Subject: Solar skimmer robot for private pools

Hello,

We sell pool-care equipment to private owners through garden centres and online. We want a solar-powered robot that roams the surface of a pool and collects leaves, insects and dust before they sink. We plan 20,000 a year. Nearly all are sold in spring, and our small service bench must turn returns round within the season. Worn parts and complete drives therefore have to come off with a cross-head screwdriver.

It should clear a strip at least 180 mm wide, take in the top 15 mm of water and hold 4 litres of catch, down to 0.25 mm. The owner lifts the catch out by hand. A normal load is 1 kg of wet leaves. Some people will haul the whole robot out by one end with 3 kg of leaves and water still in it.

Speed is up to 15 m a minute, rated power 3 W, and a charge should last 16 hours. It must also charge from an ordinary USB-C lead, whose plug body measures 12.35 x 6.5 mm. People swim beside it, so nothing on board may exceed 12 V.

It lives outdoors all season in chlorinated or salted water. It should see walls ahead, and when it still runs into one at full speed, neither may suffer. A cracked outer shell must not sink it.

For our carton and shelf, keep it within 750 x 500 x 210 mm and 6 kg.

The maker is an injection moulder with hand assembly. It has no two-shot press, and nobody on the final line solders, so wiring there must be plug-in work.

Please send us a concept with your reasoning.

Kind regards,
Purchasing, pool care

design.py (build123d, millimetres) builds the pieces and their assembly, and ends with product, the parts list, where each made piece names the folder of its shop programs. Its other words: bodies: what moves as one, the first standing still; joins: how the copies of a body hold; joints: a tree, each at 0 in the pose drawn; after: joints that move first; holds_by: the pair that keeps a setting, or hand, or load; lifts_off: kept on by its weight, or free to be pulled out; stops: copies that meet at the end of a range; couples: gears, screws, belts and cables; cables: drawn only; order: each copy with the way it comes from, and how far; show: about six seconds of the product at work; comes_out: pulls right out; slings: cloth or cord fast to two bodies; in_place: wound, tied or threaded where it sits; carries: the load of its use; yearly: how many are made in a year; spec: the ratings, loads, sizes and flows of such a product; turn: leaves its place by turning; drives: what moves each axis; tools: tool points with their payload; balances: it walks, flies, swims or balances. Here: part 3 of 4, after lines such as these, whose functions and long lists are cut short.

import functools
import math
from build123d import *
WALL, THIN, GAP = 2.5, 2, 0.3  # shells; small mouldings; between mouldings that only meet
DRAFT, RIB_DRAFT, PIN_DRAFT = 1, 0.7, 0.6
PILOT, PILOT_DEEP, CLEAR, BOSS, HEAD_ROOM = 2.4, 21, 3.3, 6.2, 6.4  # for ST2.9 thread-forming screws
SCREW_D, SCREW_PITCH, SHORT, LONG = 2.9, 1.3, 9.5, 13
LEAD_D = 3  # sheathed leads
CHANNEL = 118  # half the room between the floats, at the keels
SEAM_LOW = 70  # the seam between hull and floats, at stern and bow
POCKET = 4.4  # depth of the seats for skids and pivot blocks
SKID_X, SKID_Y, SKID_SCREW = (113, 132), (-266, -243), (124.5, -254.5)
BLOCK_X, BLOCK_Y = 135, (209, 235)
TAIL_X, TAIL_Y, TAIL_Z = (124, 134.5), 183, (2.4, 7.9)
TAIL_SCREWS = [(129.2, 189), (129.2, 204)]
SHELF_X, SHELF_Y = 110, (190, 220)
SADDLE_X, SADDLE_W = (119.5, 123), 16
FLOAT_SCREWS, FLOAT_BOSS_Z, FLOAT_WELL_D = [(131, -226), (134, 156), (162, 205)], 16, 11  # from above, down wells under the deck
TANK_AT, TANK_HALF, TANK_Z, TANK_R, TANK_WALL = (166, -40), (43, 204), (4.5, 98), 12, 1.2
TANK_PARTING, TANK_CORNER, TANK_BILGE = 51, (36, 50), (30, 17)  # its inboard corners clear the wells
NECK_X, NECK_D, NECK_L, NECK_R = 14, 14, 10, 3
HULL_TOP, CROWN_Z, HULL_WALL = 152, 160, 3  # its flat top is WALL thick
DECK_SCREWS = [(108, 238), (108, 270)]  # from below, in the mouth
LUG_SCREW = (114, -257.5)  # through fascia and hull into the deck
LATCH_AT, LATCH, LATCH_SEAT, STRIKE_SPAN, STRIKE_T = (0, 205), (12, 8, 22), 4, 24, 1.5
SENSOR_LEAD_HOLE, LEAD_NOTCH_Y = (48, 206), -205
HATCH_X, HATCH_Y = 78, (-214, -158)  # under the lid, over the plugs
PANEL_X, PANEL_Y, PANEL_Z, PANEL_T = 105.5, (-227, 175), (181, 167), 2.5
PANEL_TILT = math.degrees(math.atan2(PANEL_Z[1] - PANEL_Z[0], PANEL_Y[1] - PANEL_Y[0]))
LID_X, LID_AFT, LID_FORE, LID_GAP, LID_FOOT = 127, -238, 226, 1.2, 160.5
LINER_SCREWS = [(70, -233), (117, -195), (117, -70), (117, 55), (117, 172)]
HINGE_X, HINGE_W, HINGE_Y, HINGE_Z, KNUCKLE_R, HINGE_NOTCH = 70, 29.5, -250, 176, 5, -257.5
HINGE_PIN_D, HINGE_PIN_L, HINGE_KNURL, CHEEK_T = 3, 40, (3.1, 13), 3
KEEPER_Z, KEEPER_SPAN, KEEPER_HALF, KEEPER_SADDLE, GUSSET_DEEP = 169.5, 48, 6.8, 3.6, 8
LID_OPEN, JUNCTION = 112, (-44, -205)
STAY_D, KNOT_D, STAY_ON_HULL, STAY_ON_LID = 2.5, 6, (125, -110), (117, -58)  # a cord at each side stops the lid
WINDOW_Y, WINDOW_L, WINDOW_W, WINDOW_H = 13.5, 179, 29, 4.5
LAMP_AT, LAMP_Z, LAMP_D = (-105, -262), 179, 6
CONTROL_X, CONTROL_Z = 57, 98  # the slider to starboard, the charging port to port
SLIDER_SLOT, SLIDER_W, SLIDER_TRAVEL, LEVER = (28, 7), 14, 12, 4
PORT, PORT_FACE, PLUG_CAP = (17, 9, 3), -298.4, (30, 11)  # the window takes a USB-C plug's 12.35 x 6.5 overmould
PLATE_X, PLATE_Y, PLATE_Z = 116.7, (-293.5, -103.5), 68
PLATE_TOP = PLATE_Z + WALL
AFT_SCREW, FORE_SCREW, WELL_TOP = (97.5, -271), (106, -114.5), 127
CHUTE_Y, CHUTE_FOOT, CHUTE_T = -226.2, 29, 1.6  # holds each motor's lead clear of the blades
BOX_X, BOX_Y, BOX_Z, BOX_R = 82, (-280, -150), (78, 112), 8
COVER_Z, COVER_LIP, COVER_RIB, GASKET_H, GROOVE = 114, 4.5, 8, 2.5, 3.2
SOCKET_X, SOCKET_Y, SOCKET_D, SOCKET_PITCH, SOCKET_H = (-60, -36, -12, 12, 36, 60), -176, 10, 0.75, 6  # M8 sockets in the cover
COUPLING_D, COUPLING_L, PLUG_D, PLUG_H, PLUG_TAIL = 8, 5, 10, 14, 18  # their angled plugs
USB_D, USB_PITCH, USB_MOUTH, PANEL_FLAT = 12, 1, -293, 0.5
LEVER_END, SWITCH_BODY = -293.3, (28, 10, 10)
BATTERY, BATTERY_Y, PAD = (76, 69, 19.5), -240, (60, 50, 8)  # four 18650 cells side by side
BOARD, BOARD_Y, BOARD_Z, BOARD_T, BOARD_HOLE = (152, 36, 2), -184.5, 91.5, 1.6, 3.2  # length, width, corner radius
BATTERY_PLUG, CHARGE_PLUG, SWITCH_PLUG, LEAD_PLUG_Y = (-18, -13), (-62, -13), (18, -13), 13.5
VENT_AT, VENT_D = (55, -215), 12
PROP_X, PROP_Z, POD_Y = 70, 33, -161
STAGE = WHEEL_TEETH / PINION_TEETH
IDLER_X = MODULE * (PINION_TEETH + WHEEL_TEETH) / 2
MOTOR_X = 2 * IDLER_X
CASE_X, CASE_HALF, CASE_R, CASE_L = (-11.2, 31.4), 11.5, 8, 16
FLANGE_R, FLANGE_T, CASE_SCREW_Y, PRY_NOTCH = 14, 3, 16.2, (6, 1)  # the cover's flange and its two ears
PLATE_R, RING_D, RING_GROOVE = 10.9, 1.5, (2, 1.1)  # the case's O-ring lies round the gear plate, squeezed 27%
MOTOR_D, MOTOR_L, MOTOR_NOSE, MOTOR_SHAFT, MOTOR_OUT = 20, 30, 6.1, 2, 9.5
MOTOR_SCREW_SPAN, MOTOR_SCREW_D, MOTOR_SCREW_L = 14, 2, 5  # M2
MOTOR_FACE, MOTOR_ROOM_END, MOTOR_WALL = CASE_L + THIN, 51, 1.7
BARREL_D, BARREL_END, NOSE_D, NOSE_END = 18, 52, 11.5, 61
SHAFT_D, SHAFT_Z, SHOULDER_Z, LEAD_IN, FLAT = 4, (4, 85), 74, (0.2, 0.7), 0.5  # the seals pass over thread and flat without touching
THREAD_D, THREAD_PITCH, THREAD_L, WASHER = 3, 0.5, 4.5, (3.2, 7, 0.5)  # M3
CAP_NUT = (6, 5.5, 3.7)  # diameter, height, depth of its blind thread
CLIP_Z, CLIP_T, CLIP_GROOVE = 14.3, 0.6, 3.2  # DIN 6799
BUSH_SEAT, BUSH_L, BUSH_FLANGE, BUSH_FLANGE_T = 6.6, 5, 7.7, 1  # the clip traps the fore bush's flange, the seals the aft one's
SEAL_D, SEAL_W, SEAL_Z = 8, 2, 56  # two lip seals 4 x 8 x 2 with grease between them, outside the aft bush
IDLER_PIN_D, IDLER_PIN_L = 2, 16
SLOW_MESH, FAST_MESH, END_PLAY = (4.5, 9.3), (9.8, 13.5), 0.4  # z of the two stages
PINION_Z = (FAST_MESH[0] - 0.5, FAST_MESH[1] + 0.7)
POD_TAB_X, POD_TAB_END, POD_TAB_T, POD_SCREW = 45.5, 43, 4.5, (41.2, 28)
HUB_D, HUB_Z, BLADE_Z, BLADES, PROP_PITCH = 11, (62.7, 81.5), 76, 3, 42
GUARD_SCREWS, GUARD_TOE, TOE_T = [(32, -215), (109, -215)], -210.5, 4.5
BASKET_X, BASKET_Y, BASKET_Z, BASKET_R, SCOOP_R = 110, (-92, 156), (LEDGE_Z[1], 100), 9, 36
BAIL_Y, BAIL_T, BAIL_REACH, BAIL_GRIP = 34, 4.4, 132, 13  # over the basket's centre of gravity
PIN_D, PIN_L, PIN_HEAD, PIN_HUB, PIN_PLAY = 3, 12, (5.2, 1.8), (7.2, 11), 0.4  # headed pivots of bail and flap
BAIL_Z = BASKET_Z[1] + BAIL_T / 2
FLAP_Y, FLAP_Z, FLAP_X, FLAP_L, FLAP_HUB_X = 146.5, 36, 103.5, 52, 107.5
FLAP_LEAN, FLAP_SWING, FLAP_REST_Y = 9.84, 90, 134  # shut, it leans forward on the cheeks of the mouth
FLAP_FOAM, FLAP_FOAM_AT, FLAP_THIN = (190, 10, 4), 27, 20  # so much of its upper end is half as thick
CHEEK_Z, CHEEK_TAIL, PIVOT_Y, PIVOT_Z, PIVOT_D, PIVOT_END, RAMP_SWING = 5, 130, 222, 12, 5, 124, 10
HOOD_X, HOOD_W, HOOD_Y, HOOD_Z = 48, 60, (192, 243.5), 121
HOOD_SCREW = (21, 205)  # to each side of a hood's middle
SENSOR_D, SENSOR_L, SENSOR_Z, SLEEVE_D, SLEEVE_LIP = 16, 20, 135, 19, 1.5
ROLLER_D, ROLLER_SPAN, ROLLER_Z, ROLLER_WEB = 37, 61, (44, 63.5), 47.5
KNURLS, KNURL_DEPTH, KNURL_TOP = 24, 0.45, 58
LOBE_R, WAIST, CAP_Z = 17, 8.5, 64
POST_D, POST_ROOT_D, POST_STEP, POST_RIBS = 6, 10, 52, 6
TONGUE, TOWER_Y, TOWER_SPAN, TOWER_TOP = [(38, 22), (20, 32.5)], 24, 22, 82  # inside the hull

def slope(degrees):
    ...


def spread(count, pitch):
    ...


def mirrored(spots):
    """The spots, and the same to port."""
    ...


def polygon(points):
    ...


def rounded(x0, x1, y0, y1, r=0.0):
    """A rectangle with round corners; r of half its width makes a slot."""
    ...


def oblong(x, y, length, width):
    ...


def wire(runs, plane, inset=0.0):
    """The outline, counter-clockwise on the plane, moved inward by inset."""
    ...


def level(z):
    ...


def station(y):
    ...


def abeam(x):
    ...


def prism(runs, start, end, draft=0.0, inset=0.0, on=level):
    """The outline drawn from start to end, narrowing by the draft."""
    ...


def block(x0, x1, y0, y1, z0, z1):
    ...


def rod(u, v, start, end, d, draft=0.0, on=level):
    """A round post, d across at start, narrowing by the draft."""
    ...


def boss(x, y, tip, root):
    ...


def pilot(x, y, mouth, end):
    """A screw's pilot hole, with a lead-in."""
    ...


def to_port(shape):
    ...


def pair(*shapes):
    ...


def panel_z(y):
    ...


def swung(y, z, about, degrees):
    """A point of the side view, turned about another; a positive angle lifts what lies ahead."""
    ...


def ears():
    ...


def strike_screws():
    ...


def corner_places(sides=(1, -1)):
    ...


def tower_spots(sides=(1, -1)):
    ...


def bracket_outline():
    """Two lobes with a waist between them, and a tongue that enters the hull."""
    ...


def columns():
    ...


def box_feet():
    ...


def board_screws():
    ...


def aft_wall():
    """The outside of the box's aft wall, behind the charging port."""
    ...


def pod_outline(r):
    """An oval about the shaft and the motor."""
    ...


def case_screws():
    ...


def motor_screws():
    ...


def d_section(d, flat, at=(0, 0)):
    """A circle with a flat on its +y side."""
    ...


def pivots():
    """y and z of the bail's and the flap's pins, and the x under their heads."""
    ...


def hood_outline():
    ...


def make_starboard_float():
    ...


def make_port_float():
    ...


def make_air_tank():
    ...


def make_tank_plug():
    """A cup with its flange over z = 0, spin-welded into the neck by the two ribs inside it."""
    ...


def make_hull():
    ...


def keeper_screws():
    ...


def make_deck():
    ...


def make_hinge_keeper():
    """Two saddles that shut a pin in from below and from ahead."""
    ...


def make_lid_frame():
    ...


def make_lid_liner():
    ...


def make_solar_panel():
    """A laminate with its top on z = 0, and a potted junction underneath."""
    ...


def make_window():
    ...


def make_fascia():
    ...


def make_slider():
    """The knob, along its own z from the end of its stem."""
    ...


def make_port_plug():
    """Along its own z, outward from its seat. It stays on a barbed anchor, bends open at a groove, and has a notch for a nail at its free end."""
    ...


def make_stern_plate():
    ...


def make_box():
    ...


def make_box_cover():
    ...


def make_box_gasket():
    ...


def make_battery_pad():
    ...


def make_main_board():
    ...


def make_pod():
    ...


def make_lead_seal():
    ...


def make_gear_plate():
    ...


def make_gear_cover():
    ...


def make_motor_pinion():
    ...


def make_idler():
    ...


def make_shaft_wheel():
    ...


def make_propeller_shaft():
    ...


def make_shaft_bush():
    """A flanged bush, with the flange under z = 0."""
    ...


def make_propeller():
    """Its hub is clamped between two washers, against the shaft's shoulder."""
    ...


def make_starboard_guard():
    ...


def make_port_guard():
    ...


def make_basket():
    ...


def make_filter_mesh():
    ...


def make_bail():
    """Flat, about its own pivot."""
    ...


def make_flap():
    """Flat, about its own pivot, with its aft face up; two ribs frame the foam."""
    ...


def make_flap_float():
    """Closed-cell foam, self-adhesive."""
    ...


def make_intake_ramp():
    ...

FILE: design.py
def make_skid():
    """About its screw."""
    plan = rounded(SKID_X[0] - SKID_SCREW[0], SKID_X[1] - SKID_SCREW[0], SKID_Y[0] - SKID_SCREW[1], SKID_Y[1] - SKID_SCREW[1], 2)
    with BuildPart() as part:
        add(prism(plan, POCKET, 0, 2))
        add(prism(plan, POCKET, THIN, 2, 1.7) - rod(0, 0, POCKET, 0, HEAD_ROOM + 2.6, -2), mode=Mode.SUBTRACT)
        add([rod(0, 0, -1, POCKET - THIN, HEAD_ROOM), rod(0, 0, -1, POCKET + 1, CLEAR)], mode=Mode.SUBTRACT)
    return part.part


@functools.cache
def make_starboard_pivot_block():
    with BuildPart() as part:
        add(prism(rounded(CHANNEL - 1, BLOCK_X, *BLOCK_Y, 3), POCKET, 0, RIB_DRAFT))
        add(prism(rounded(*TAIL_X, TAIL_Y, BLOCK_Y[0] + 8, 4), *TAIL_Z, RIB_DRAFT))
        add(prism(rounded(TAIL_X[0] + 2.8, TAIL_X[1] - 2.8, BLOCK_Y[0] - 1, BLOCK_Y[0] + 10, 1), POCKET, TAIL_Z[1], -DRAFT), mode=Mode.SUBTRACT)
        add(prism(rounded(SHELF_X, CHANNEL - 0.4, *SHELF_Y, 2), 1, CHEEK_Z - 0.8, DRAFT))
        add(block(SHELF_X + 3, CHANNEL + 1, BLOCK_Y[0] + 2, SHELF_Y[1] - 1, 1, CHEEK_Z - 0.8))
        add(prism(rounded(*SADDLE_X, PIVOT_Y - SADDLE_W / 2, PIVOT_Y + SADDLE_W / 2), POCKET, PIVOT_Z + 2, DRAFT))
        add([prism(oblong(PIVOT_Y, PIVOT_Z + 5, PIVOT_D + 0.5, PIVOT_D + 10.1), SADDLE_X[0] - 1, SADDLE_X[1] + 1, on=abeam), *(rod(x, y, 0, TAIL_Z[1], CLEAR) for x, y in TAIL_SCREWS)], mode=Mode.SUBTRACT)
    return part.part


def make_port_pivot_block():
    with BuildPart() as part:
        add(to_port(make_starboard_pivot_block()))
    return part.part


def hood_body(inset=0.0):
    return prism(hood_outline(), HULL_TOP - WALL + (1 if inset else 0), HOOD_Z + inset, DRAFT, inset)


def make_sensor_hood():
    top, (x, y) = HULL_TOP - WALL, HOOD_SCREW
    with BuildPart() as part:
        add(hood_body())
        fillet(part.edges().group_by(Axis.Z)[0], 2)
        add(hood_body(THIN).cut(*pair(boss(x, y, top, HOOD_Z))), mode=Mode.SUBTRACT)
        add([rod(0, SENSOR_Z, HOOD_Y[1] - 4, HOOD_Y[1] + 1, SLEEVE_D, on=station), *pair(pilot(x, y, top, HOOD_Z), rod(x, y, top - PILOT_DEEP - THIN, HOOD_Z, 3.4, -3))], mode=Mode.SUBTRACT)
        add(rod(0, HOOD_Y[0] + 22, HOOD_Z - 1, HOOD_Z + 4, 3), mode=Mode.SUBTRACT)  # a drain
    return part.part


def make_sensor_sleeve():
    """Along its own z, with the flange over z = 0; a bead catches behind the hood's wall, and a lip stops the sensor."""
    bore, r, seat, bead = SENSOR_D / 2 - 0.15, SLEEVE_D / 2 + 0.15, SLEEVE_LIP - SENSOR_L, -THIN - 0.5
    with BuildPart() as part:
        with BuildSketch(Plane.XZ):
            Polygon((bore - SLEEVE_LIP, -SENSOR_L), (r - 0.6, -SENSOR_L), (r, seat), (r, bead - 2.5), (r + 0.5, bead - 0.4), (r + 0.5, bead), (r, bead), (r, 0),
                    (r + 1.8, 0), (r + 1.2, SLEEVE_LIP), (bore + 0.4, SLEEVE_LIP), (bore, 1), (bore, seat), (bore - SLEEVE_LIP, seat), align=None)
        revolve(axis=Axis.Z)
    return part.part

def make_corner_bracket():
    under, plan = SEAM_LOW - WALL, bracket_outline()
    posts, towers = spread(2, ROLLER_SPAN), spread(2, TOWER_SPAN)
    apron = prism(plan, CAP_Z, ROLLER_WEB, DRAFT) - prism(plan, CAP_Z, ROLLER_WEB, -RIB_DRAFT, THIN)
    with BuildPart() as part:
        add(prism(plan, CAP_Z, SEAM_LOW, 2))
        fillet([e for e in part.edges().group_by(Axis.Z)[-1] if e.center().Y < 0], 1.5)
        add(prism(plan, CAP_Z, under, DRAFT, THIN), mode=Mode.SUBTRACT)
        add(apron & prism(rounded(-11.5, 11.5, -20, 0), CAP_Z, ROLLER_WEB, DRAFT))
        add([rod(x, 0, z, under, d, -RIB_DRAFT) for x in posts for z, d in ((ROLLER_WEB - GAP, POST_D), (POST_STEP, POST_ROOT_D))])
        with BuildSketch(level(under)):
            with Locations([(x, 0) for x in posts]):
                with PolarLocations(0, POST_RIBS // 2, angular_range=180):
                    Rectangle(2 * LOBE_R - 2, 1.8)
            with Locations([(x, (TONGUE[1][1] - WAIST) / 2) for x in spread(2, TOWER_SPAN - HEAD_ROOM - 2.6)]):
                Rectangle(1.8, TONGUE[1][1] + WAIST - 2)
        extrude(amount=CAP_Z - under, taper=DRAFT)
        add([rod(x, TOWER_Y, TOWER_TOP, SEAM_LOW - 1, HEAD_ROOM + 2 * THIN, -DRAFT) for x in towers])
        add(prism(rounded(*towers, TOWER_Y - WALL / 2, TOWER_Y + WALL / 2), SEAM_LOW - 1, TOWER_TOP - 1, DRAFT))  # ties the towers against a knock on one roller
        add([pilot(x, 0, ROLLER_WEB - GAP, under) for x in posts], mode=Mode.SUBTRACT)
        add([rod(x, TOWER_Y, TOWER_TOP - WALL, under - 0.1, HEAD_ROOM, -DRAFT) + rod(x, TOWER_Y, under, TOWER_TOP, CLEAR) for x in towers], mode=Mode.SUBTRACT)
    return part.part


def knurled_band(z0, z1, rows=4):
    """A ring of diamonds."""
    def at(i, j):
        r, a = ROLLER_D / 2 - KNURL_DEPTH * ((i + j) % 2), math.pi * (i % (2 * KNURLS)) / KNURLS
        return Vector(r * math.cos(a), r * math.sin(a), z0 + (z1 - z0) * j / rows)
    facets = [[at(i, j) for i in range(2 * KNURLS)] for j in (0, rows)]
    for i in range(2 * KNURLS):
        for j in range(rows):
            a, b, c, d = at(i, j), at(i + 1, j), at(i + 1, j + 1), at(i, j + 1)
            facets += [[a, b, c], [a, c, d]] if (i + j) % 2 else [[a, b, d], [b, c, d]]
    return Solid(Shell([Face(Wire.make_polygon(points)) for points in facets])).fix()


def make_roller():
    (z0, z1), r, step = ROLLER_Z, ROLLER_D / 2 - KNURL_DEPTH - 0.15, POST_STEP - 0.5
    tip, root = POST_D / 2 + GAP, POST_ROOT_D / 2 + GAP
    with BuildPart() as part:
        add(knurled_band(z0 + 0.8, KNURL_TOP))
        with BuildSketch(Plane.XZ):
            Polygon((0, z0), (r - 0.8, z0), (r, z0 + 0.8), (r, z1 - 1), (r - 1, z1), (0, z1), align=None)
        revolve(axis=Axis.Z)
        with BuildSketch(Plane.XZ):
            Polygon((0, z0), (5.2, z0), (5, ROLLER_WEB), (tip, ROLLER_WEB), (tip + 0.05, step), (root, step), (root + 0.15, z1), (0, z1), align=None)
            Polygon((root + THIN + 0.3, z0 + THIN), (r - 2.3, z0 + THIN), (r - THIN, z1), (root + THIN, z1), align=None)
        revolve(axis=Axis.Z, mode=Mode.SUBTRACT)
    return part.part


# Bought parts


def turned(*profile):
    with BuildPart() as part:
        with BuildSketch(Plane.XZ):
            Polygon(*profile, align=None)
        revolve(axis=Axis.Z)
    return part.part


def make_screw(length=SHORT, collar=0):
    r, head = SCREW_D / 2, 2.75
    with BuildPart() as part:
        add(turned((0, -length), (0.3, -length), (r, 2.3 - length), (r, 0), (head, 0), (head, 1.4), (1.8, 2.4), (0, 2.4)))
        if collar:
            Cylinder(collar / 2, 0.8, align=(Align.CENTER, Align.CENTER, Align.MIN))
        with BuildSketch(level(2.4)):
            Rectangle(3, 0.7)
            Rectangle(0.7, 3)
        extrude(amount=-1.4, mode=Mode.SUBTRACT)
    return part.part


def make_pin(d, length):
    r, lead = d / 2, d / 10
    return turned((0, 0), (r - lead, 0), (r, lead), (r, length - lead), (r - lead, length), (0, length))


def make_hinge_pin():
    (d, length), middle = HINGE_KNURL, HINGE_PIN_L / 2
    with BuildPart() as part:
        add([make_pin(HINGE_PIN_D, HINGE_PIN_L), rod(0, 0, middle - length / 2, middle + length / 2, d)])
    return part.part


def make_pivot_pin():
    """With its head over z = 0."""
    r, (head, high) = PIN_D / 2, PIN_HEAD
    return turned((0, -PIN_L), (r - 0.3, -PIN_L), (r, 0.6 - PIN_L), (r, 0), (head / 2, 0), (head / 2, high / 3), (r, high), (0, high))


def make_motor_screw():
    r, head = MOTOR_SCREW_D / 2, MOTOR_SCREW_D
    with BuildPart() as part:
        add(turned((0, -MOTOR_SCREW_L), (r - 0.25, -MOTOR_SCREW_L), (r, 0.25 - MOTOR_SCREW_L), (r, 0), (head, 0), (head, 0.7), (1.2, 1.6), (0, 1.6)))
        with BuildSketch(level(1.6)):
            Rectangle(2, 0.5)
            Rectangle(0.5, 2)
        extrude(amount=-1, mode=Mode.SUBTRACT)
    return part.part


def make_washer():
    bore, outside, thick = WASHER
    return turned((bore / 2, 0), (outside / 2, 0), (outside / 2, thick), (bore / 2, thick))


def make_panel_nut(d, flats):
    with BuildPart() as part:
        with BuildSketch():
            RegularPolygon(flats / 2, 6, major_radius=False)
            Circle(d / 2, mode=Mode.SUBTRACT)
        extrude(amount=d / 2)
    return part.part


def make_push_latch():
    """With its flange on z = 0, and a sprung barb at each end."""
    (length, width, deep), under = LATCH, -WALL - 0.1
    with BuildPart() as part:
        add([block(-length / 2, length / 2, -width / 2, width / 2, -deep, 0), prism(rounded(-length / 2 - 1.5, length / 2 + 1.5, -width / 2 - 1.5, width / 2 + 1.5, 1), 0, 1.2)])
        add(pair(prism(polygon([(length / 2, under), (length / 2, under - 5), (length / 2 + 0.6, under)]), -2.5, 2.5, on=station)))
        add([rod(0, 0, -LATCH_SEAT, 2, 5.6), *pair(block(length / 2 - 2, length / 2 - 1, -width, width, -14, -0.5))], mode=Mode.SUBTRACT)
    return part.part


def make_latch_strike():
    """Hanging from z = 0."""
    tip = HULL_TOP - LATCH_SEAT - LID_FOOT + THIN
    with BuildPart() as part:
        with BuildSketch():
            SlotOverall(STRIKE_SPAN + 9, 9)
            with GridLocations(STRIKE_SPAN, 0, 2, 1):
                Circle(CLEAR / 2, mode=Mode.SUBTRACT)
        extrude(amount=-STRIKE_T)
        add(turned((0, tip), (1, tip), (2.2, tip + 1.8), (2.2, tip + 2.6), (1.4, tip + 3.2), (1.4, -STRIKE_T), (0, -STRIKE_T)))
    return part.part


def make_starboard_stay():
    """A knotted cord, as it lies under the shut lid; it is as long as the open lid needs."""
    (hx, hy), (lx, ly), bend = STAY_ON_HULL, STAY_ON_LID, 1.6
    lying, under = HULL_TOP + STAY_D / 2 + 0.15, LID_FOOT - THIN
    taut = math.dist((hx, hy, HULL_TOP), (lx, *swung(ly, under, (HINGE_Y, HINGE_Z), LID_OPEN)))
    fold = (taut - (under - HULL_TOP) - (hx - lx) + 2 * (4 - math.pi) * bend + hy + ly) / 2
    low, high = HULL_TOP - WALL, LID_FOOT + THIN
    with BuildPart() as part:
        with BuildLine() as way:
            FilletPolyline((hx, hy, low - 1), (hx, hy, lying), (hx, fold, lying), (lx, fold, lying), (lx, ly, lying), (lx, ly, high + 1), radius=bend)
        with BuildSketch(Plane((hx, hy, low - 1))):
            Circle(STAY_D / 2)
        sweep(path=way.line)
        knot = turned((0, 0), (KNOT_D / 2 - 0.8, 0), (KNOT_D / 2, 1.2), (KNOT_D / 2, 3.8), (STAY_D / 2, 5), (0, 5))
        add([Pos(hx, hy, low) * Rot(180, 0, 0) * knot, Pos(lx, ly, high) * knot])
    return part.part


def make_port_stay():
    with BuildPart() as part:
        add(to_port(make_starboard_stay()))
    return part.part


def make_cap_nut():
    """Its cross recess takes the same driver as the screws."""
    d, high, deep = CAP_NUT
    r, bore = d / 2, THREAD_D / 2
    with BuildPart() as part:
        add(turned((bore, 0), (r, 0), (r, high - 1.2), (r - 1, high), (0, high), (0, deep), (bore, deep)))
        with BuildSketch(level(high)):
            Rectangle(3, 0.7)
            Rectangle(0.7, 3)
        extrude(amount=-1.4, mode=Mode.SUBTRACT)
    return part.part


def make_e_clip():
    with BuildPart() as part:
        with BuildSketch():
            Circle(3.5)
            Circle(CLIP_GROOVE / 2, mode=Mode.SUBTRACT)
            with Locations((0, -2.5)):
                Rectangle(2.7, 5, mode=Mode.SUBTRACT)
        extrude(amount=CLIP_T)
    return part.part


def make_lip_seal():
    """Its lip opens toward +z, the water's side."""
    r, out = SHAFT_D / 2, SEAL_D / 2 + 0.05
    return turned((r + 0.3, 0), (out - 0.3, 0), (out, 0.4), (out, SEAL_W), (out - 0.7, SEAL_W), (out - 0.7, 0.7), (r + 0.6, 0.7), (r + 0.4, SEAL_W - 0.2), (r - 0.04, SEAL_W - 0.4))


def make_case_ring():
    """An O-ring, as it lies in its oval groove."""
    path = wire(pod_outline(PLATE_R + RING_GROOVE[0] / 2), level(0))
    with BuildPart() as part:
        with BuildSketch(Plane(path @ 0, z_dir=path % 0)):
            Circle(RING_D / 2)
        sweep(path=path)
    return part.part


def make_socket():
    """Its flange, with the sealing ring, lies under z = 0."""
    top = WALL + SOCKET_H
    with BuildPart() as part:
        add([prism(d_section(SOCKET_D, PANEL_FLAT), 0, top), rod(0, 0, -2, 0, SOCKET_D + 4), rod(0, 0, -5, -2, COUPLING_D)])
        add(rod(0, 0, top - COUPLING_L - 1.5, top, COUPLING_D), mode=Mode.SUBTRACT)
    return part.part


def make_plug():
    """Its coupling ring stands on z = 0, and its lead leaves toward -y."""
    r = PLUG_D / 2
    with BuildPart() as part:
        add(turned((0, -COUPLING_L), (COUPLING_D / 2, -COUPLING_L), (COUPLING_D / 2, 0), (r, 0), (r, 6.5), (r - 1, 6.5), (r - 1, 7.5), (r, 7.5), (r, PLUG_H + r - 1), (r - 1, PLUG_H + r), (0, PLUG_H + r)))
        add(rod(0, PLUG_H, 0, -PLUG_TAIL, PLUG_D - 1.5, 4.5, station))
    return part.part


def make_usb_socket():
    """Its flange, with the sealing ring, lies under z = 0; the mouth is USB-C's 8.34 x 2.56."""
    nose = aft_wall() + WALL - USB_MOUTH
    with BuildPart() as part:
        add([prism(d_section(USB_D, PANEL_FLAT), 0, nose), rod(0, 0, -2, 0, USB_D + 4), rod(0, 0, -6, -2, USB_D - 2)])
        add(prism(oblong(0, 0, 8.34, 2.56), nose - 6.2, nose) - block(-3.35, 3.35, -0.35, 0.35, 0, nose - 1.5), mode=Mode.SUBTRACT)
    return part.part


def make_motor_can():
    end = MOTOR_FACE + MOTOR_L
    with BuildPart() as part:
        add([rod(MOTOR_X, 0, MOTOR_FACE, end, MOTOR_D), rod(MOTOR_X, 0, MOTOR_FACE - 1.6, MOTOR_FACE, MOTOR_NOSE), block(MOTOR_X - 4, MOTOR_X + 4, 3, 5, end, end + 2)])
        add([rod(MOTOR_X, 0, MOTOR_FACE - 2, end - 4, MOTOR_SHAFT + 0.06), rod(MOTOR_X, 0, MOTOR_FACE + 3, end - 7, 9.6),
             *(rod(x, y, MOTOR_FACE, MOTOR_FACE + 4, MOTOR_SCREW_D) for x, y in motor_screws())], mode=Mode.SUBTRACT)
    return part.part


def make_motor_rotor():
    tip, end = MOTOR_FACE - MOTOR_OUT, MOTOR_FACE + MOTOR_L
    with BuildPart() as part:
        add([prism(d_section(MOTOR_SHAFT, FLAT), tip, PINION_Z[1]), rod(0, 0, PINION_Z[1], end - 4.2, MOTOR_SHAFT), rod(0, 0, MOTOR_FACE + 3.2, end - 7.2, 9)])
    return part.part


def make_battery():
    with BuildPart() as part:
        with BuildSketch(Plane.XZ):
            with Locations((0, BATTERY[2] / 2)):
                RectangleRounded(BATTERY[0], BATTERY[2], 9)
        extrude(amount=BATTERY[1] / 2, both=True)
    return part.part


def make_switch_body():
    """Along its own z, outward from the back of its flange."""
    length, width, deep = SWITCH_BODY
    with BuildPart() as part:
        add([block(-length / 2, length / 2, -width / 2, width / 2, -deep, 0), prism(rounded(-17.5, 17.5, -7.5, 7.5, 2), 0, 1.5)])
        add([block(x - 1, x + 1, -0.25, 0.25, -deep - 3, -deep) for x in spread(2, 10)])
        half = SLIDER_TRAVEL / 2
        add([block(-half - LEVER / 2, half + LEVER / 2, -LEVER / 2 - 0.1, LEVER / 2 + 0.1, -2, 2), block(-half - 6.2, half + 6.2, -3.6, 3.6, -4.1, -0.9)], mode=Mode.SUBTRACT)
    return part.part


def make_switch_lever():
    with BuildPart() as part:
        add([block(-6, 6, -3.5, 3.5, -4, -1), block(-LEVER / 2, LEVER / 2, -LEVER / 2, LEVER / 2, -1, BOX_Y[0] - 0.5 - LEVER_END)])
    return part.part


def make_lamp():
    """It goes in from below, up to its collar."""
    r = LAMP_D / 2
    return turned((0, -12), (r, -12), (r, -9.5), (r + 1.2, -9.5), (r + 1.2, -8), (r, -8), (r, 1), (r - 0.6, 2), (1.2, 2.5), (0, 2.6))


def make_sensor():
    r = SENSOR_D / 2
    return turned((0, -SENSOR_L), (r - 1, -SENSOR_L), (r, 1 - SENSOR_L), (r, -0.5), (r - 0.5, 0), (0, 0))


def make_vent():
    return turned((0, 0), (VENT_D / 2, 0), (VENT_D / 2, 0.4), (0, 0.4))


SIDES = (1, -1)  # starboard, port
UP, AHEAD, ASTERN = Rot(180, 0, 0), Rot(-90, 0, 0), Rot(90, 0, 0)  # a screw driven upward; a piece's z laid along y
PODS = [Pos(s * PROP_X, POD_Y, PROP_Z) * ASTERN * Rot(0, 0, 90 - 90 * s) for s in SIDES]
ROLLERS = [place * Pos(x, 0, 0) for place in corner_places() for x in spread(2, ROLLER_SPAN)]
ON_PANEL = Pos(0, WINDOW_Y, panel_z(WINDOW_Y)) * Rot(PANEL_TILT, 0, 0)
SENSOR_Y = HOOD_Y[1] - (HULL_TOP - WALL - SENSOR_Z - SLEEVE_D / 2) * slope(DRAFT)
SWITCH_Y, SLIDER_X = BOX_Y[0] - 0.5, CONTROL_X - SLIDER_TRAVEL / 2
BOX_FLOOR, COVER_TOP = BOX_Z[0] + WALL, COVER_Z + WALL
TANKS = [Pos(s * TANK_AT[0], TANK_AT[1], 0) * Rot(0, 0, 90 - 90 * s) for s in SIDES]
ON_FLAP = Pos(0, FLAP_Y, FLAP_Z) * Rot(90 - FLAP_LEAN, 0, 0)
IN_PORT = Pos(-CONTROL_X, aft_wall() + WALL, CONTROL_Z) * Rot(90 + RIB_DRAFT, 0, 0)
MOTOR_SOCKETS, SENSOR_SOCKETS, MIDDLE_SOCKETS = ([Pos(SOCKET_X[k], SOCKET_Y, COVER_Z) for k in (-1 - n, n)] for n in range(3))


def from_below(spots, z):
    return [Pos(x, y, z) * UP for x, y in spots]


def from_above(spots, z):
    return [Pos(x, y, z) for x, y in spots]


# Each group of screws, in the order of their numbers
SCREWS = {
    "liner": from_below(mirrored(LINER_SCREWS), LID_FOOT - THIN),
    "strike": from_below(strike_screws(), LID_FOOT - THIN - STRIKE_T),
    "keepers": from_below(keeper_screws(), KEEPER_Z - WALL),
    "hoods": from_above(mirrored([(HOOD_X + s * HOOD_SCREW[0], HOOD_SCREW[1]) for s in SIDES]), HULL_TOP),
    "deck": from_below(mirrored(DECK_SCREWS), HULL_TOP - WALL),
    "ears": from_above(mirrored(ears()), HULL_TOP + THIN),
    "brackets": from_below(tower_spots(), TOWER_TOP - WALL),
    "floats": from_above(mirrored(FLOAT_SCREWS), FLOAT_BOSS_Z + WALL),
    "cases": [place * Pos(x, y, CASE_L - FLANGE_T) * UP for place in PODS for x, y in case_screws()],
    "board": [Pos(x, y, z + BOARD_T) for x, y, z in board_screws()],
    "cover": from_above(columns(), COVER_TOP),
    "box": from_below(box_feet(), PLATE_Z),
    "plate": from_below(mirrored([AFT_SCREW]), PLATE_Z) + from_below(mirrored([FORE_SCREW]), WELL_TOP - WALL),
    "skids": from_below(mirrored([SKID_SCREW]), POCKET - THIN),
}
LONG_SCREWS = {
    "fascia": from_below(mirrored([LUG_SCREW]), HULL_TOP - 2 * WALL),
    "pods": from_below(mirrored([(PROP_X + POD_SCREW[0], POD_Y - POD_SCREW[1])]), PROP_Z - POD_TAB_T / 2),
    "guards": from_below(mirrored(GUARD_SCREWS), PLATE_Z - TOE_T),
    "blocks": from_below(mirrored(TAIL_SCREWS), TAIL_Z[0]),
}

if __name__ == "__main__":
    screw, long_screw, roller_screw = make_screw(), make_screw(LONG), make_screw(collar=9)
    bracket, roller, skid, keeper = make_corner_bracket(), make_roller(), make_skid(), make_hinge_keeper()
    hinge_pin, pivot_pin, idler_pin = make_hinge_pin(), make_pivot_pin(), make_pin(IDLER_PIN_D, IDLER_PIN_L)
    tank, tank_plug, socket, plug, socket_nut = make_air_tank(), make_tank_plug(), make_socket(), make_plug(), make_panel_nut(SOCKET_D, 16)
    pod, gear_plate, gear_cover, can, rotor = make_pod(), make_gear_plate(), make_gear_cover(), make_motor_can(), make_motor_rotor()
    pinion, idler, wheel, shaft, bush = make_motor_pinion(), make_idler(), make_shaft_wheel(), make_propeller_shaft(), make_shaft_bush()
    propeller, nut, washer, clip, motor_screw = make_propeller(), make_cap_nut(), make_washer(), make_e_clip(), make_motor_screw()
    lip_seal, case_ring, lead_seal = make_lip_seal(), make_case_ring(), make_lead_seal()
    hood, sleeve, sensor = make_sensor_hood(), make_sensor_sleeve(), make_sensor()
    assembly = Compound(children=[
        make_hull(),  # Hull-1
        make_starboard_float(),  # Starboard float-1
        make_port_float(),  # Port float-1
        *[place * tank for place in TANKS],  # Air tank
        *[place * Pos(NECK_X, TANK_HALF[1] + NECK_L, TANK_PARTING) * AHEAD * tank_plug for place in TANKS],  # Tank plug
        make_deck(),  # Deck-1
        Pos(*LAMP_AT, LAMP_Z) * make_lamp(),  # Status lamp-1
        *[Pos(s * HINGE_X, HINGE_Y, KEEPER_Z) * keeper for s in SIDES],  # Hinge keeper
        make_lid_frame(),  # Lid frame-1
        make_lid_liner(),  # Lid liner-1
        ON_PANEL * make_solar_panel(),  # Solar panel-1
        ON_PANEL * make_window(),  # Window-1
        *[Pos(s * HINGE_X - HINGE_PIN_L / 2, HINGE_Y, HINGE_Z) * Rot(0, 90, 0) * hinge_pin for s in SIDES],  # Hinge pin
        Pos(*LATCH_AT, HULL_TOP) * make_push_latch(),  # Push latch-1
        Pos(*LATCH_AT, LID_FOOT - THIN) * make_latch_strike(),  # Latch strike-1
        make_starboard_stay(),  # Starboard stay-1
        make_port_stay(),  # Port stay-1
        make_fascia(),  # Stern fascia-1
        Pos(SLIDER_X, LEVER_END + 5.5, CONTROL_Z) * ASTERN * make_slider(),  # Slider-1
        Pos(-CONTROL_X, PORT_FACE, CONTROL_Z) * ASTERN * make_port_plug(),  # Port plug-1
        make_stern_plate(),  # Stern plate-1
        make_box(),  # Electronics box-1
        make_box_cover(),  # Box cover-1
        Pos(0, 0, (BOX_Z[1] + COVER_Z - GASKET_H) / 2) * make_box_gasket(),  # Box gasket-1
        Pos(*VENT_AT, COVER_TOP) * make_vent(),  # Vent membrane-1
        *[place * socket for place in MOTOR_SOCKETS],  # Five-pole socket
        *[place * socket for place in SENSOR_SOCKETS],  # Four-pole socket
        *[place * socket for place in MIDDLE_SOCKETS],  # Three-pole socket
        *[Pos(x, SOCKET_Y, COVER_TOP) * socket_nut for x in SOCKET_X],  # Socket nut
        *[place * Pos(0, 0, WALL + SOCKET_H) * plug for place in MOTOR_SOCKETS],  # Five-pole plug
        *[place * Pos(0, 0, WALL + SOCKET_H) * plug for place in SENSOR_SOCKETS],  # Four-pole plug
        *[place * Pos(0, 0, WALL + SOCKET_H) * plug for place in MIDDLE_SOCKETS],  # Three-pole plug
        Pos(0, BATTERY_Y, BOX_FLOOR) * make_battery(),  # Battery pack-1
        Pos(0, BATTERY_Y, BOX_FLOOR + BATTERY[2]) * make_battery_pad(),  # Battery pad-1
        Pos(0, BOARD_Y, BOARD_Z) * make_main_board(),  # Main board-1
        IN_PORT * make_usb_socket(),  # USB socket-1
        IN_PORT * Pos(0, 0, WALL) * make_panel_nut(USB_D, 18),  # USB nut-1
        Pos(CONTROL_X, SWITCH_Y, CONTROL_Z) * ASTERN * make_switch_body(),  # Switch body-1
        Pos(SLIDER_X, SWITCH_Y, CONTROL_Z) * ASTERN * make_switch_lever(),  # Switch lever-1
        *[place * pod for place in PODS],  # Pod
        *[place * Pos(MOTOR_X, 0, MOTOR_ROOM_END) * lead_seal for place in PODS],  # Lead seal
        *[place * gear_plate for place in PODS],  # Gear plate
        *[place * gear_cover for place in PODS],  # Gear cover
        *[place * Pos(0, 0, CASE_L + RING_GROOVE[1] / 2) * case_ring for place in PODS],  # Case O-ring
        *[place * Pos(x, y, CASE_L) * UP * motor_screw for place in PODS for x, y in motor_screws()],  # Face screw
        *[place * can for place in PODS],  # Motor can
        *[place * Pos(MOTOR_X, 0, 0) * rotor for place in PODS],  # Motor rotor
        *[place * Pos(MOTOR_X, 0, 0) * pinion for place in PODS],  # Motor pinion
        *[place * Pos(IDLER_X, 0, 0) * idler for place in PODS],  # Idler
        *[place * Pos(IDLER_X, 0, MOTOR_FACE - IDLER_PIN_L) * idler_pin for place in PODS],  # Idler pin
        *[place * wheel for place in PODS],  # Shaft wheel
        *[place * shaft for place in PODS],  # Propeller shaft
        *[place * seat * bush for place in PODS for seat in (Pos(0, 0, CASE_L), Pos(0, 0, SEAL_Z - BUSH_FLANGE_T) * UP)],  # Shaft bush
        *[place * Pos(0, 0, CLIP_Z) * clip for place in PODS],  # E-clip
        *[place * Pos(0, 0, z) * lip_seal for place in PODS for z in (SEAL_Z, SEAL_Z + SEAL_W)],  # Lip seal
        *[place * Pos(0, 0, z) * washer for place in PODS for z in (SHOULDER_Z, HUB_Z[1])],  # Hub washer
        *[place * propeller for place in PODS],  # Propeller
        *[place * Pos(0, 0, HUB_Z[1] + WASHER[2]) * nut for place in PODS],  # Propeller nut
        make_starboard_guard(),  # Starboard guard-1
        make_port_guard(),  # Port guard-1
        make_basket(),  # Basket-1
        make_filter_mesh(),  # Filter mesh-1
        Pos(0, BAIL_Y, BAIL_Z) * make_bail(),  # Bail-1
        ON_FLAP * make_flap(),  # Flap-1
        ON_FLAP * Pos(0, FLAP_FOAM_AT, THIN / 2) * make_flap_float(),  # Flap float-1
        *[Pos(s * x, y, z) * Rot(0, 90 * s, 0) * pivot_pin for y, z, x in pivots() for s in SIDES],  # Pivot pin
        make_intake_ramp(),  # Intake ramp-1
        make_starboard_pivot_block(),  # Starboard pivot block-1
        make_port_pivot_block(),  # Port pivot block-1
        *[Pos(s * SKID_SCREW[0], SKID_SCREW[1], 0) * Rot(0, 0, 90 - 90 * s) * skid for s in SIDES],  # Skid
        *[Pos(s * HOOD_X, 0, 0) * hood for s in SIDES],  # Sensor hood
        *[Pos(s * HOOD_X, SENSOR_Y, SENSOR_Z) * AHEAD * sleeve for s in SIDES],  # Sensor sleeve
        *[Pos(s * HOOD_X, SENSOR_Y + SLEEVE_LIP, SENSOR_Z) * AHEAD * sensor for s in SIDES],  # Ultrasonic sensor
        *[place * bracket for place in corner_places()],  # Corner bracket
        *[place * roller for place in ROLLERS],  # Roller
        *[place * Pos(0, 0, ROLLER_WEB - GAP) * UP * roller_screw for place in ROLLERS],  # Roller screw
        *[place * screw for places in SCREWS.values() for place in places],  # Screw
        *[place * long_screw for places in LONG_SCREWS.values() for place in places],  # Long screw
    ])

X, Y, Z = [1, 0, 0], [0, 1, 0], [0, 0, 1]
PORTWARD, AFT, DOWN = [-1, 0, 0], [0, -1, 0], [0, 0, -1]
BLACK, GREY, TEAL = "#27282a plastic", "#404144 plastic", "#5aa3b1 plastic"
THRUSTERS = [(1, 1, "starboard"), (2, -1, "port")]  # copy number, side, name


def screws(group):
    piece, groups = ("Screw", SCREWS) if group in SCREWS else ("Long screw", LONG_SCREWS)
    names = [name for name, places in groups.items() for _ in places]
    return [f"{piece}-{k + 1}" for k, name in enumerate(names) if name == group]


def copies(piece, count):
    return [f"{piece}-{k + 1}" for k in range(count)]


def put(what, way=None, travel=40):
    step = {"put": [what] if isinstance(what, str) else what}
    return {**step, "from": way, "travel": travel} if way else step


def made(name, material, finish):
    return {name: {"folder": name.lower().replace(" ", "_"), "material": material, "finish": finish}}


def stainless(name):
    return {"bought": name, "material": "stainless steel 316", "finish": "stainless steel"}


def thread(male, d, pitch, start, end, x=0, y=0):
    return {"male": male, "d": d, "pitch": pitch, "from": [x, y, start], "to": [x, y, end]}


def lead(d, finish, *points, side=1):
    """A cable through points (x, y, z, direction), on the frame unless a body follows."""
    return {"d": d, "finish": finish, "through": [[body[0] if body else "frame", [side * x, y, z], [side * way[0], way[1], way[2]]] for x, y, z, way, *body in points]}


def into_plug(x):
    """From aft, into the tail of the angled plug at x."""
    return [(x, SOCKET_Y - PLUG_TAIL - back, COVER_TOP + SOCKET_H + PLUG_H, Y) for back in (8, 0)]


def onto_board(plug, dx):
    """From aft, down into an upright socket of the main board."""
    x, y = plug[0] + dx, BOARD_Y + plug[1]
    return [(x, y - 6, 108, Y), (x, y, 102, DOWN), (x, y, BOARD_Z + BOARD_T, DOWN)]


def under_cover(x):
    """From the socket at x in a slack loop to the board, so that the cover can be held aside while it is plugged in."""
    s, y = math.copysign(1, x), BOARD_Y + LEAD_PLUG_Y
    return [(x, SOCKET_Y, COVER_Z - 5, DOWN), (x + 2 * s, SOCKET_Y - 6, 104.5, AFT), (x + 7 * s, -188, 106, AFT), (x + 11 * s, -193, 108, [s, 0, 0]), (x + 15 * s, -186, 106, Y),
            (x + 13 * s, y - 1, 104.5, [-0.3 * s, 1, 0]), (x + 5 * s, y + 1, 105, [-s, 0, 0]), (x, y, 100, DOWN), (x, y, BOARD_Z + BOARD_T, DOWN)]


def thruster_steps(n, side):
    """Motor, shaft and gears go into the pod as one, on the gear plate, with grease on the teeth and the shaft's fore end. The lip seals follow from aft, greased."""
    two = lambda piece: [f"{piece}-{2 * n - 1}", f"{piece}-{2 * n}"]
    (fore_bush, aft_bush), washers = two("Shaft bush"), two("Hub washer")
    return [{"group": f"gears {n}", "steps": [
        put(f"Gear plate-{n}"), put(fore_bush, Y, 20), put(f"Idler pin-{n}", Y, 20), put([f"Motor can-{n}", f"Motor rotor-{n}"], AFT, 45), put(two("Face screw"), Y, 20),
        put(f"Motor pinion-{n}", Y, 15), put(f"Propeller shaft-{n}", AFT, 50), put(f"E-clip-{n}", [0, 0, side], 20), put(f"Idler-{n}", Y, 20), put(f"Shaft wheel-{n}", Y, 15)]},
        {"group": f"thruster {n}", "steps": [
            put(f"Pod-{n}"), put(aft_bush, AFT, 20), put(f"Lead seal-{n}", Y, 50), put(f"@gears {n}", Y, 90), put(f"Case O-ring-{n}", Y, 25), put(f"Gear cover-{n}", Y, 25),
            put(screws("cases")[2 * n - 2:2 * n], Y, 30), *(put(seal, AFT, 35) for seal in two("Lip seal")),
            put(washers[0], AFT, 20), put(f"Propeller-{n}", AFT, 35), put(washers[1], AFT, 15), put(f"Propeller nut-{n}", AFT, 15)]}]


DUCT_X, DUCT_Z = 143.5, HULL_TOP + 1.8
POLES = {"Five": 5, "Four": 4, "Three": 3}
MOTOR = "brushless DC motor 20 x 30 with built-in driver (PWM, direction, tacho), 3.7 V 1.4 W, 3 mN m at 2600 rpm"
product = {
    "name": "Solar pool surface skimmer",
    "yearly": 20000,
    "pieces": {
        **made("Hull", "ASA", BLACK), **made("Starboard float", "ASA", BLACK), **made("Port float", "ASA", BLACK),
        **made("Air tank", "HDPE", "black plastic"), **made("Tank plug", "HDPE", "black plastic"),
        **made("Deck", "ASA", GREY), **made("Hinge keeper", "acetal (POM)", BLACK), **made("Lid frame", "ASA", GREY),
        **made("Lid liner", "ASA", BLACK), **made("Window", "PC", "#55b0b0 plastic"), **made("Stern fascia", "ASA", BLACK),
        **made("Slider", "TPU", "#8a8c90 plastic"), **made("Port plug", "silicone", "#6a6c70 rubber"), **made("Stern plate", "ASA", BLACK),
        **made("Electronics box", "PC-ABS V0", BLACK), **made("Box cover", "PC-ABS V0", BLACK), **made("Box gasket", "silicone", "#b9452f rubber"),
        **made("Battery pad", "foam", "black foam"), **made("Main board", "FR4", "green plastic"),
        **made("Pod", "ASA", BLACK), **made("Gear plate", "PA6-GF30", BLACK), **made("Gear cover", "ASA", BLACK),
        **made("Motor pinion", "acetal (POM)", "white plastic"), **made("Idler", "PA6", "#e6dfc8 plastic"), **made("Shaft wheel", "acetal (POM)", "white plastic"),
        "Propeller shaft": {**made("Propeller shaft", "stainless steel 316", "stainless steel")["Propeller shaft"],
                            "threads": [thread(True, THREAD_D, THREAD_PITCH, SHAFT_Z[1], SHAFT_Z[1] - THREAD_L)]},
        **made("Shaft bush", "acetal (POM)", BLACK), **made("Lead seal", "silicone", "black rubber"), **made("Propeller", "acetal (POM)", BLACK),

        **made("Starboard guard", "PP-GF30", BLACK), **made("Port guard", "PP-GF30", BLACK),
        **made("Basket", "ASA", TEAL), **made("Filter mesh", "fabric", "black fabric"), **made("Bail", "ASA", BLACK), **made("Intake ramp", "ASA", TEAL),
        **made("Flap", "ASA", BLACK), **made("Flap float", "foam", "black foam"),
        **made("Starboard pivot block", "ASA", "#161617 plastic"), **made("Port pivot block", "ASA", "#161617 plastic"), **made("Skid", "ASA", "#161617 plastic"),
        **made("Sensor hood", "ASA", BLACK), **made("Sensor sleeve", "silicone", "black rubber"),
        **made("Corner bracket", "ASA", "#1a1a1b plastic"), **made("Roller", "TPU", "#303133 plastic"),
        "Solar panel": {"bought": "solar laminate 6 V 10 W, matt PET face, 210 x 401", "material": "FR4", "finish": "#17171b plastic", "grams": 340},
        "Battery pack": {"bought": "lithium-ion battery pack 3.7 V 13.4 Ah (four 18650 cells) with protection board and thermistor", "finish": "#2a62b0 plastic", "grams": 195},
        "Motor can": {"bought": MOTOR, "finish": "zinc steel", "grams": 28, "threads": [thread(False, MOTOR_SCREW_D, 0.4, MOTOR_FACE, MOTOR_FACE + 4, x, y) for x, y in motor_screws()]},
        "Motor rotor": {"bought": MOTOR, "finish": "steel", "grams": 10},
        "Switch body": {"bought": "sealed slide switch IP67, 12 V 5 A, with detent", "finish": "black plastic", "grams": 5},
        "Switch lever": {"bought": "sealed slide switch IP67, 12 V 5 A, with detent", "finish": "black plastic", "grams": 1},
        "Ultrasonic sensor": {"bought": "sealed ultrasonic distance sensor 40 kHz, 3.3 V 30 mW, 16 mm", "finish": "black plastic", "grams": 9},
        "Status lamp": {"bought": "sealed LED indicator 6 mm, 3.3 V 10 mW", "finish": "#5d5f63 plastic", "grams": 1},
        "Vent membrane": {"bought": "self-adhesive ePTFE vent membrane 12 mm", "finish": "white plastic", "grams": 0.1},
        **{f"{name}-pole socket": {"bought": f"M8 panel socket IP68, {poles} poles, 30 V 3 A, rear mounting, with sealing ring and leads", "finish": "nickel", "grams": 6,
                                   "threads": [thread(True, SOCKET_D, SOCKET_PITCH, WALL + SOCKET_H, 1), thread(False, COUPLING_D, 1, WALL + SOCKET_H, WALL + SOCKET_H - COUPLING_L - 1)]}
           for name, poles in POLES.items()},
        **{f"{name}-pole plug": {"bought": f"M8 angled plug IP68, {poles} poles, 30 V 3 A, moulded on its lead", "finish": "black plastic", "grams": 6,
                                 "threads": [thread(True, COUPLING_D, 1, -COUPLING_L, 0)]} for name, poles in POLES.items()},
        "USB socket": {"bought": "USB-C panel socket 5 V 3 A, IP67 when open, with sealing ring, CC resistors and leads", "finish": "black plastic", "grams": 4,
                       "threads": [thread(True, USB_D, USB_PITCH, aft_wall() + WALL - USB_MOUTH, 1)]},
        "Socket nut": {"bought": f"ISO4035 M{SOCKET_D}x{SOCKET_PITCH}", "material": "PA6-GF30", "finish": "black plastic"},
        "USB nut": {"bought": f"ISO4035 M{USB_D}x{USB_PITCH}", "material": "PA6-GF30", "finish": "black plastic"},
        # A push on the lid's nose, 2 mm deep, lets go, and the latch's spring lifts the lid to the fingers; its jaws and cam are undrawn
        # The spring bears five times the 3.9 N that the lid lays on it, so setting the robot down doesn't open it
        "Push latch": {"bought": "snap-in push-push latch 12 x 8, holds 60 N, ejects with 20 N", "material": "acetal (POM)", "finish": "black plastic", "grams": 2.5},
        "Latch strike": {"bought": "screw-on strike for a push-push latch", "material": "acetal (POM)", "finish": "black plastic", "grams": 0.6},
        **{f"{side} stay": {"bought": f"braided polyester cord {STAY_D} mm, 1.5 kN, knotted at both ends", "material": "fabric", "finish": "black fabric", "grams": 2}
           for side in ("Starboard", "Port")},
        "Hinge pin": {**stainless(f"centre-knurled pin {HINGE_PIN_D} x {HINGE_PIN_L}"), "grams": 2.3},
        "Pivot pin": {**stainless(f"round-head knurled pin {PIN_D} x {PIN_L}, fine knurl {PIN_D + 0.15} across"), "grams": 0.9},  # the knurl on its end, 0.15 over size, is drawn plain
        "Idler pin": stainless(f"ISO2338 {IDLER_PIN_D}x{IDLER_PIN_L}"), "E-clip": stainless(f"DIN6799 {CLIP_GROOVE}"),         "Propeller nut": {**stainless("cap nut M3 with cross recess and locking patch"), "grams": 0.9, "threads": [thread(False, THREAD_D, THREAD_PITCH, 0, CAP_NUT[2])]},
        "Hub washer": stainless("ISO7089 M3"), "Face screw": stainless(f"ISO7045 M{MOTOR_SCREW_D}x{MOTOR_SCREW_L}"),
        "Lip seal": {"bought": f"rotary lip seal {SHAFT_D} x {SEAL_D} x {SEAL_W}, without spring", "material": "rubber FKM", "finish": "black rubber", "grams": 0.2},
        "Case O-ring": {"bought": f"EPDM O-ring, bore 37, cord {RING_D}", "material": "rubber EPDM", "finish": "black rubber", "grams": 0.25},
        "Screw": stainless(f"TAPPING {SCREW_D}x{SHORT}"), "Long screw": stainless(f"TAPPING {SCREW_D}x{LONG}"),
        "Roller screw": {**stainless("thread-forming screw 2.9 x 9.5 with 9 mm collar head"), "grams": 0.9,
                         "threads": [thread(True, SCREW_D, -SCREW_PITCH, 0, -SHORT)]},
    },
    "bodies": {
        "frame": ["Hull-1"],
        "lid": ["Lid frame-1", "Lid liner-1", "Solar panel-1", "Window-1", "Latch strike-1", *copies("Hinge pin", 2), *screws("liner"), *screws("strike")],
        "ramp": ["Intake ramp-1"], "slider": ["Slider-1", "Switch lever-1"],
        "basket": ["Basket-1", "Filter mesh-1"], "bail": ["Bail-1", "Pivot pin-1", "Pivot pin-2"], "flap": ["Flap-1", "Flap float-1", "Pivot pin-3", "Pivot pin-4"],
        **{f"{name} propeller": [*(f"{piece}-{n}" for piece in ("Propeller", "Propeller shaft", "Propeller nut", "Shaft wheel", "E-clip")), f"Hub washer-{2 * n - 1}", f"Hub washer-{2 * n}"]
           for n, s, name in THRUSTERS},
        **{f"{name} idler": [f"Idler-{n}"] for n, s, name in THRUSTERS},
        **{f"{name} rotor": [f"Motor rotor-{n}", f"Motor pinion-{n}"] for n, s, name in THRUSTERS},
        **{f"roller {k + 1}": [copy] for k, copy in enumerate(copies("Roller", len(ROLLERS)))},
    },
    "joins": [
        ["Push latch-1", "Hull-1", "snap"], *([f"{side} stay-1", copy, "tie"] for side in ("Starboard", "Port") for copy in ("Hull-1", "Lid liner-1")),
        ["Window-1", "Solar panel-1", "glue"], ["Status lamp-1", "Deck-1", "glue"],
        ["Switch body-1", "Electronics box-1", "glue"], ["Vent membrane-1", "Box cover-1", "glue"], ["Battery pad-1", "Battery pack-1", "glue"],
        ["Slider-1", "Switch lever-1", "press"], ["Port plug-1", "Stern fascia-1", "snap"], ["Filter mesh-1", "Basket-1", "glue"], ["Flap float-1", "Flap-1", "glue"],
        *[join for n in (1, 2) for join in (
            [f"Tank plug-{n}", f"Air tank-{n}", "weld"], [f"Hinge pin-{n}", "Lid frame-1", "press"], [f"Pivot pin-{n}", "Bail-1", "press"], [f"Pivot pin-{n + 2}", "Flap-1", "press"],
            [f"Lead seal-{n}", f"Pod-{n}", "press"], [f"Sensor sleeve-{n}", f"Sensor hood-{n}", "press"], [f"Ultrasonic sensor-{n}", f"Sensor sleeve-{n}", "press"],
            [f"Shaft bush-{2 * n - 1}", f"Gear plate-{n}", "press"], [f"Shaft bush-{2 * n}", f"Pod-{n}", "press"], [f"Idler pin-{n}", f"Gear plate-{n}", "press"],
            [f"Lip seal-{2 * n - 1}", f"Pod-{n}", "press"], [f"Lip seal-{2 * n}", f"Pod-{n}", "press"],
            [f"Motor pinion-{n}", f"Motor rotor-{n}", "press"], [f"Shaft wheel-{n}", f"Propeller shaft-{n}", "press"], [f"E-clip-{n}", f"Propeller shaft-{n}", "snap"])],
    ],
    "joints": [
        *[{"name": f"{name} {part}", "type": "hinge", "on": "frame", "moves": f"{name} {part}", "at": [s * (PROP_X + x), POD_Y - z, PROP_Z], "axis": Y}
          for n, s, name in THRUSTERS for part, x, z in (("propeller", 0, NOSE_END), ("idler", IDLER_X, FAST_MESH[0]), ("rotor", MOTOR_X, MOTOR_FACE))],
        # The ramp leads the water up to the sill and lies on its lower lugs; it gives way upward when the robot is set down on something
        {"name": "intake ramp", "type": "hinge", "on": "frame", "moves": "ramp", "at": [0, PIVOT_Y, PIVOT_Z], "axis": PORTWARD, "range": [0, RAMP_SWING]},
        {"name": "lid", "type": "hinge", "on": "frame", "moves": "lid", "at": [0, HINGE_Y, HINGE_Z], "axis": X, "range": [0, LID_OPEN]},
        {"name": "basket", "type": "slide", "on": "frame", "moves": "basket", "at": [0, BAIL_Y, BASKET_Z[0]], "axis": Z, "range": [0, 200], "after": {"lid": LID_OPEN},
         "comes_out": True, "lifts_off": True, "holds_by": "hand"},
        {"name": "bail", "type": "hinge", "on": "basket", "moves": "bail", "at": [0, BAIL_Y, BAIL_Z], "axis": PORTWARD, "range": [0, 180], "after": {"lid": LID_OPEN}, "holds_by": "hand"},
        {"name": "flap", "type": "hinge", "on": "basket", "moves": "flap", "at": [0, FLAP_Y, FLAP_Z], "axis": X, "range": [0, FLAP_SWING], "holds_by": "load"},
        {"name": "switch", "type": "slide", "on": "frame", "moves": "slider", "at": [SLIDER_X, SWITCH_Y, CONTROL_Z], "axis": X, "range": [0, SLIDER_TRAVEL],
         "holds_by": ["Switch body-1", "Switch lever-1"]},
        *[{"name": f"roller {k + 1}", "type": "hinge", "on": "frame", "moves": f"roller {k + 1}", "at": [*tuple(place.position)[:2], ROLLER_WEB], "axis": Z} for k, place in enumerate(ROLLERS)],
    ],
    "stops": [
        {"joint": "lid", "at": 0, "between": ["Latch strike-1", "Push latch-1"]},
        {"joint": "basket", "at": 0, "between": ["Basket-1", "Starboard float-1"]},
        *[{"joint": "bail", "at": at, "between": ["Bail-1", "Basket-1"]} for at in (0, 180)],
        *[{"joint": "flap", "at": at, "between": ["Flap-1", "Basket-1"]} for at in (0, FLAP_SWING)],
        *[{"joint": "intake ramp", "at": at, "between": ["Intake ramp-1", "Starboard float-1"]} for at in (0, RAMP_SWING)],
        *[{"joint": "switch", "at": at, "between": ["Switch lever-1", "Switch body-1"]} for at in (0, SLIDER_TRAVEL)],
    ],
    # The cords are taut at LID_OPEN, 9 degrees before the lid would meet the deck; a hand's 55 N on the lid puts 160 N on each
    "slings": [[f"{side} stay-1", "frame", "lid"] for side in ("Starboard", "Port")],
    "couples": [couple for n, s, name in THRUSTERS for couple in (
        {"follows": f"{name} idler", "drive": f"{name} propeller", "ratio": -STAGE, "between": [f"Idler-{n}", f"Shaft wheel-{n}"]},
        {"follows": f"{name} rotor", "drive": f"{name} idler", "ratio": -STAGE, "between": [f"Motor pinion-{n}", f"Idler-{n}"]})],
    # A motor gives 3 mN m at 2600 rpm and 10 at stall; through 3.36 : 1 at 74% that is 7.4 mN m at 770 rpm, of which the propeller takes 3.4 and the seals about 2
    "drives": [{"joint": f"{name} propeller", "by": [f"Motor can-{n}", f"Motor rotor-{n}"], "rated": 0.007, "peak": 0.024, "speed": 4600, "brake": False} for n, s, name in THRUSTERS],
    "tools": [{"on": "Basket-1", "at": [0, BAIL_Y, BASKET_Z[0] + THIN], "payload_kg": 1}],
    "balances": True,  # it floats 64 mm deep, a degree down by the stern: the dips over the propellers lie 5 mm under water, the basket's sill 22
    "carries": [{"on": ["Basket-1"], "newtons": 15}],
    # Rails, all on the main board:
    #   charge: solar panel 6 V 1.7 A (J3) and USB-C 5 V (J8), each through a diode to the switching charger, which gives 2.2 A in full sun
    #   pack: 3.7 V 13.4 Ah (BT1, with its thermistor), through the 4 A fuse and the slide switch (J9), which cuts both drives and the logic
    #   drive: 3.7 V, 0.75 A running and 2.2 A with both motors stalled; logic: 3.3 V 40 mA from the regulator
    # Port and starboard motor: each has its own driver; supply, PWM, direction and tacho by J1 and J6, a five-core cable each
    # Port and starboard sensor: trigger and echo pins of the controller, J2 and J5, a four-core cable each; lamp: a transistor, J4
    # The panel takes contacts 1 and 3 of its three-pole M8 plug and the lamp 4 and 3, so neither closes a circuit in the other's socket
    # Every outside lead ends in a keyed M8 plug on the box's cover; inside, the keyed JST plugs are undrawn
    "cables": [
        *[lead(LEAD_D, "black rubber", (PROP_X + MOTOR_X, POD_Y - MOTOR_FACE - MOTOR_L, PROP_Z, AFT), (PROP_X + MOTOR_X, CHUTE_Y + 3 * LEAD_D, PROP_Z, AFT),
               (PROP_X + MOTOR_X, CHUTE_Y, PROP_Z + 3 * LEAD_D, Z), (PROP_X + MOTOR_X, CHUTE_Y, PLATE_TOP + 2, Z), (97, CHUTE_Y, 112, Z), (80, -222, 133, [-1, 0.3, 0.3]),
               *into_plug(SOCKET_X[-1]), side=s) for s in SIDES],
        *[lead(LEAD_D, "grey rubber", (HOOD_X, SENSOR_Y + SLEEVE_LIP - SENSOR_L, SENSOR_Z, AFT), (*SENSOR_LEAD_HOLE, HULL_TOP - 1.5, [0, -0.7, 0.7]), (HOOD_X, 191, DUCT_Z + 1, AFT),
               (62, 178, DUCT_Z, X), (126, 178, DUCT_Z, X), (DUCT_X, 160, DUCT_Z, AFT), (DUCT_X, -170, DUCT_Z, AFT), (DUCT_X - 1, LEAD_NOTCH_Y + 11, DUCT_Z, AFT),
               (LID_X + 4, LEAD_NOTCH_Y, DUCT_Z, PORTWARD), (HATCH_X - 4, LEAD_NOTCH_Y, DUCT_Z, PORTWARD), (58, -208, 146, [-1, -0.6, -0.5]), (45, -214, 140, [-1, 0, -0.3]),
               *into_plug(SOCKET_X[-2]), side=s) for s in SIDES],
        lead(LEAD_D, "black rubber", (*LAMP_AT, LAMP_Z - 12, DOWN), (*LAMP_AT, 140, DOWN), (-109, -248, 127, Y), (-96, -237, 128, X), (-10, -237, 132, X), *into_plug(SOCKET_X[3])),
        lead(LEAD_D, "black rubber", (*JUNCTION, panel_z(JUNCTION[1]) - PANEL_T - 7, DOWN, "lid"), (-47, -201, HULL_TOP - 2, DOWN), (-48, -201, 134, DOWN),  # its loop pays out as the lid opens
             (-58, -213, 121, [-0.6, -1, 0]), (-48, -231, 121, X), (-26, -228, 122, [1, 0.4, 0.1]), *into_plug(SOCKET_X[2])),
        *[lead(1.2, "grey rubber", *under_cover(x)) for x in SOCKET_X],
        *[lead(1.6, colour, (BATTERY_PLUG[0] + dx, BATTERY_Y + BATTERY[1] / 2 - 5, BOX_FLOOR + BATTERY[2], Z), *onto_board(BATTERY_PLUG, dx))
          for dx, colour in zip(spread(3, 2.5), ("yellow rubber", "black rubber", "red rubber"))],
        *[lead(1.4, colour, (dx - CONTROL_X, aft_wall() + WALL + 6, CONTROL_Z, Y), (dx - CONTROL_X, -235, 106, Y), *onto_board(CHARGE_PLUG, dx))
          for dx, colour in zip(spread(2, 2), ("red rubber", "black rubber"))],
        *[lead(1.6, "red rubber", (CONTROL_X + 4 * dx, SWITCH_Y + SWITCH_BODY[2] + 3, CONTROL_Z, Y), (46 + dx, -218, 106, [-0.6, 1, 0]), *onto_board(SWITCH_PLUG, dx)) for dx in spread(2, 2.5)],
    ],
    "order": [
        put("Hull-1"),
        *[step for n in range(1, 5) for step in (
            {"group": f"corner {n}", "steps": [put(f"Corner bracket-{n}"), put([f"Roller-{2 * n - 1}", f"Roller-{2 * n}"], DOWN), put([f"Roller screw-{2 * n - 1}", f"Roller screw-{2 * n}"], DOWN)]},
            put(f"@corner {n}", DOWN))],
        put(screws("brackets"), DOWN),
        *[step for n, s, name in THRUSTERS for step in (
            {"group": f"tank {n}", "steps": [put(f"Air tank-{n}"), put(f"Tank plug-{n}", [0, s, 0], 15)]},
            {"group": f"float {n}", "steps": [put(f"{name.title()} float-1"), put(f"@tank {n}", Z, 110)]}, put(f"@float {n}", DOWN, 130))],
        put(screws("floats"), Z, 160),
        put("Push latch-1", Z),
        *[step for n in (1, 2) for step in (
            {"group": f"sensor {n}", "steps": [put(f"Sensor hood-{n}"), put(f"Sensor sleeve-{n}", Y), put(f"Ultrasonic sensor-{n}", Y)]}, put(f"@sensor {n}", DOWN, 90))],
        put(screws("hoods"), Z), {"group": "deck", "steps": [put("Deck-1"), put("Status lamp-1", DOWN)]}, put("@deck", Z, 80), put(screws("deck"), DOWN), put(screws("ears"), Z),
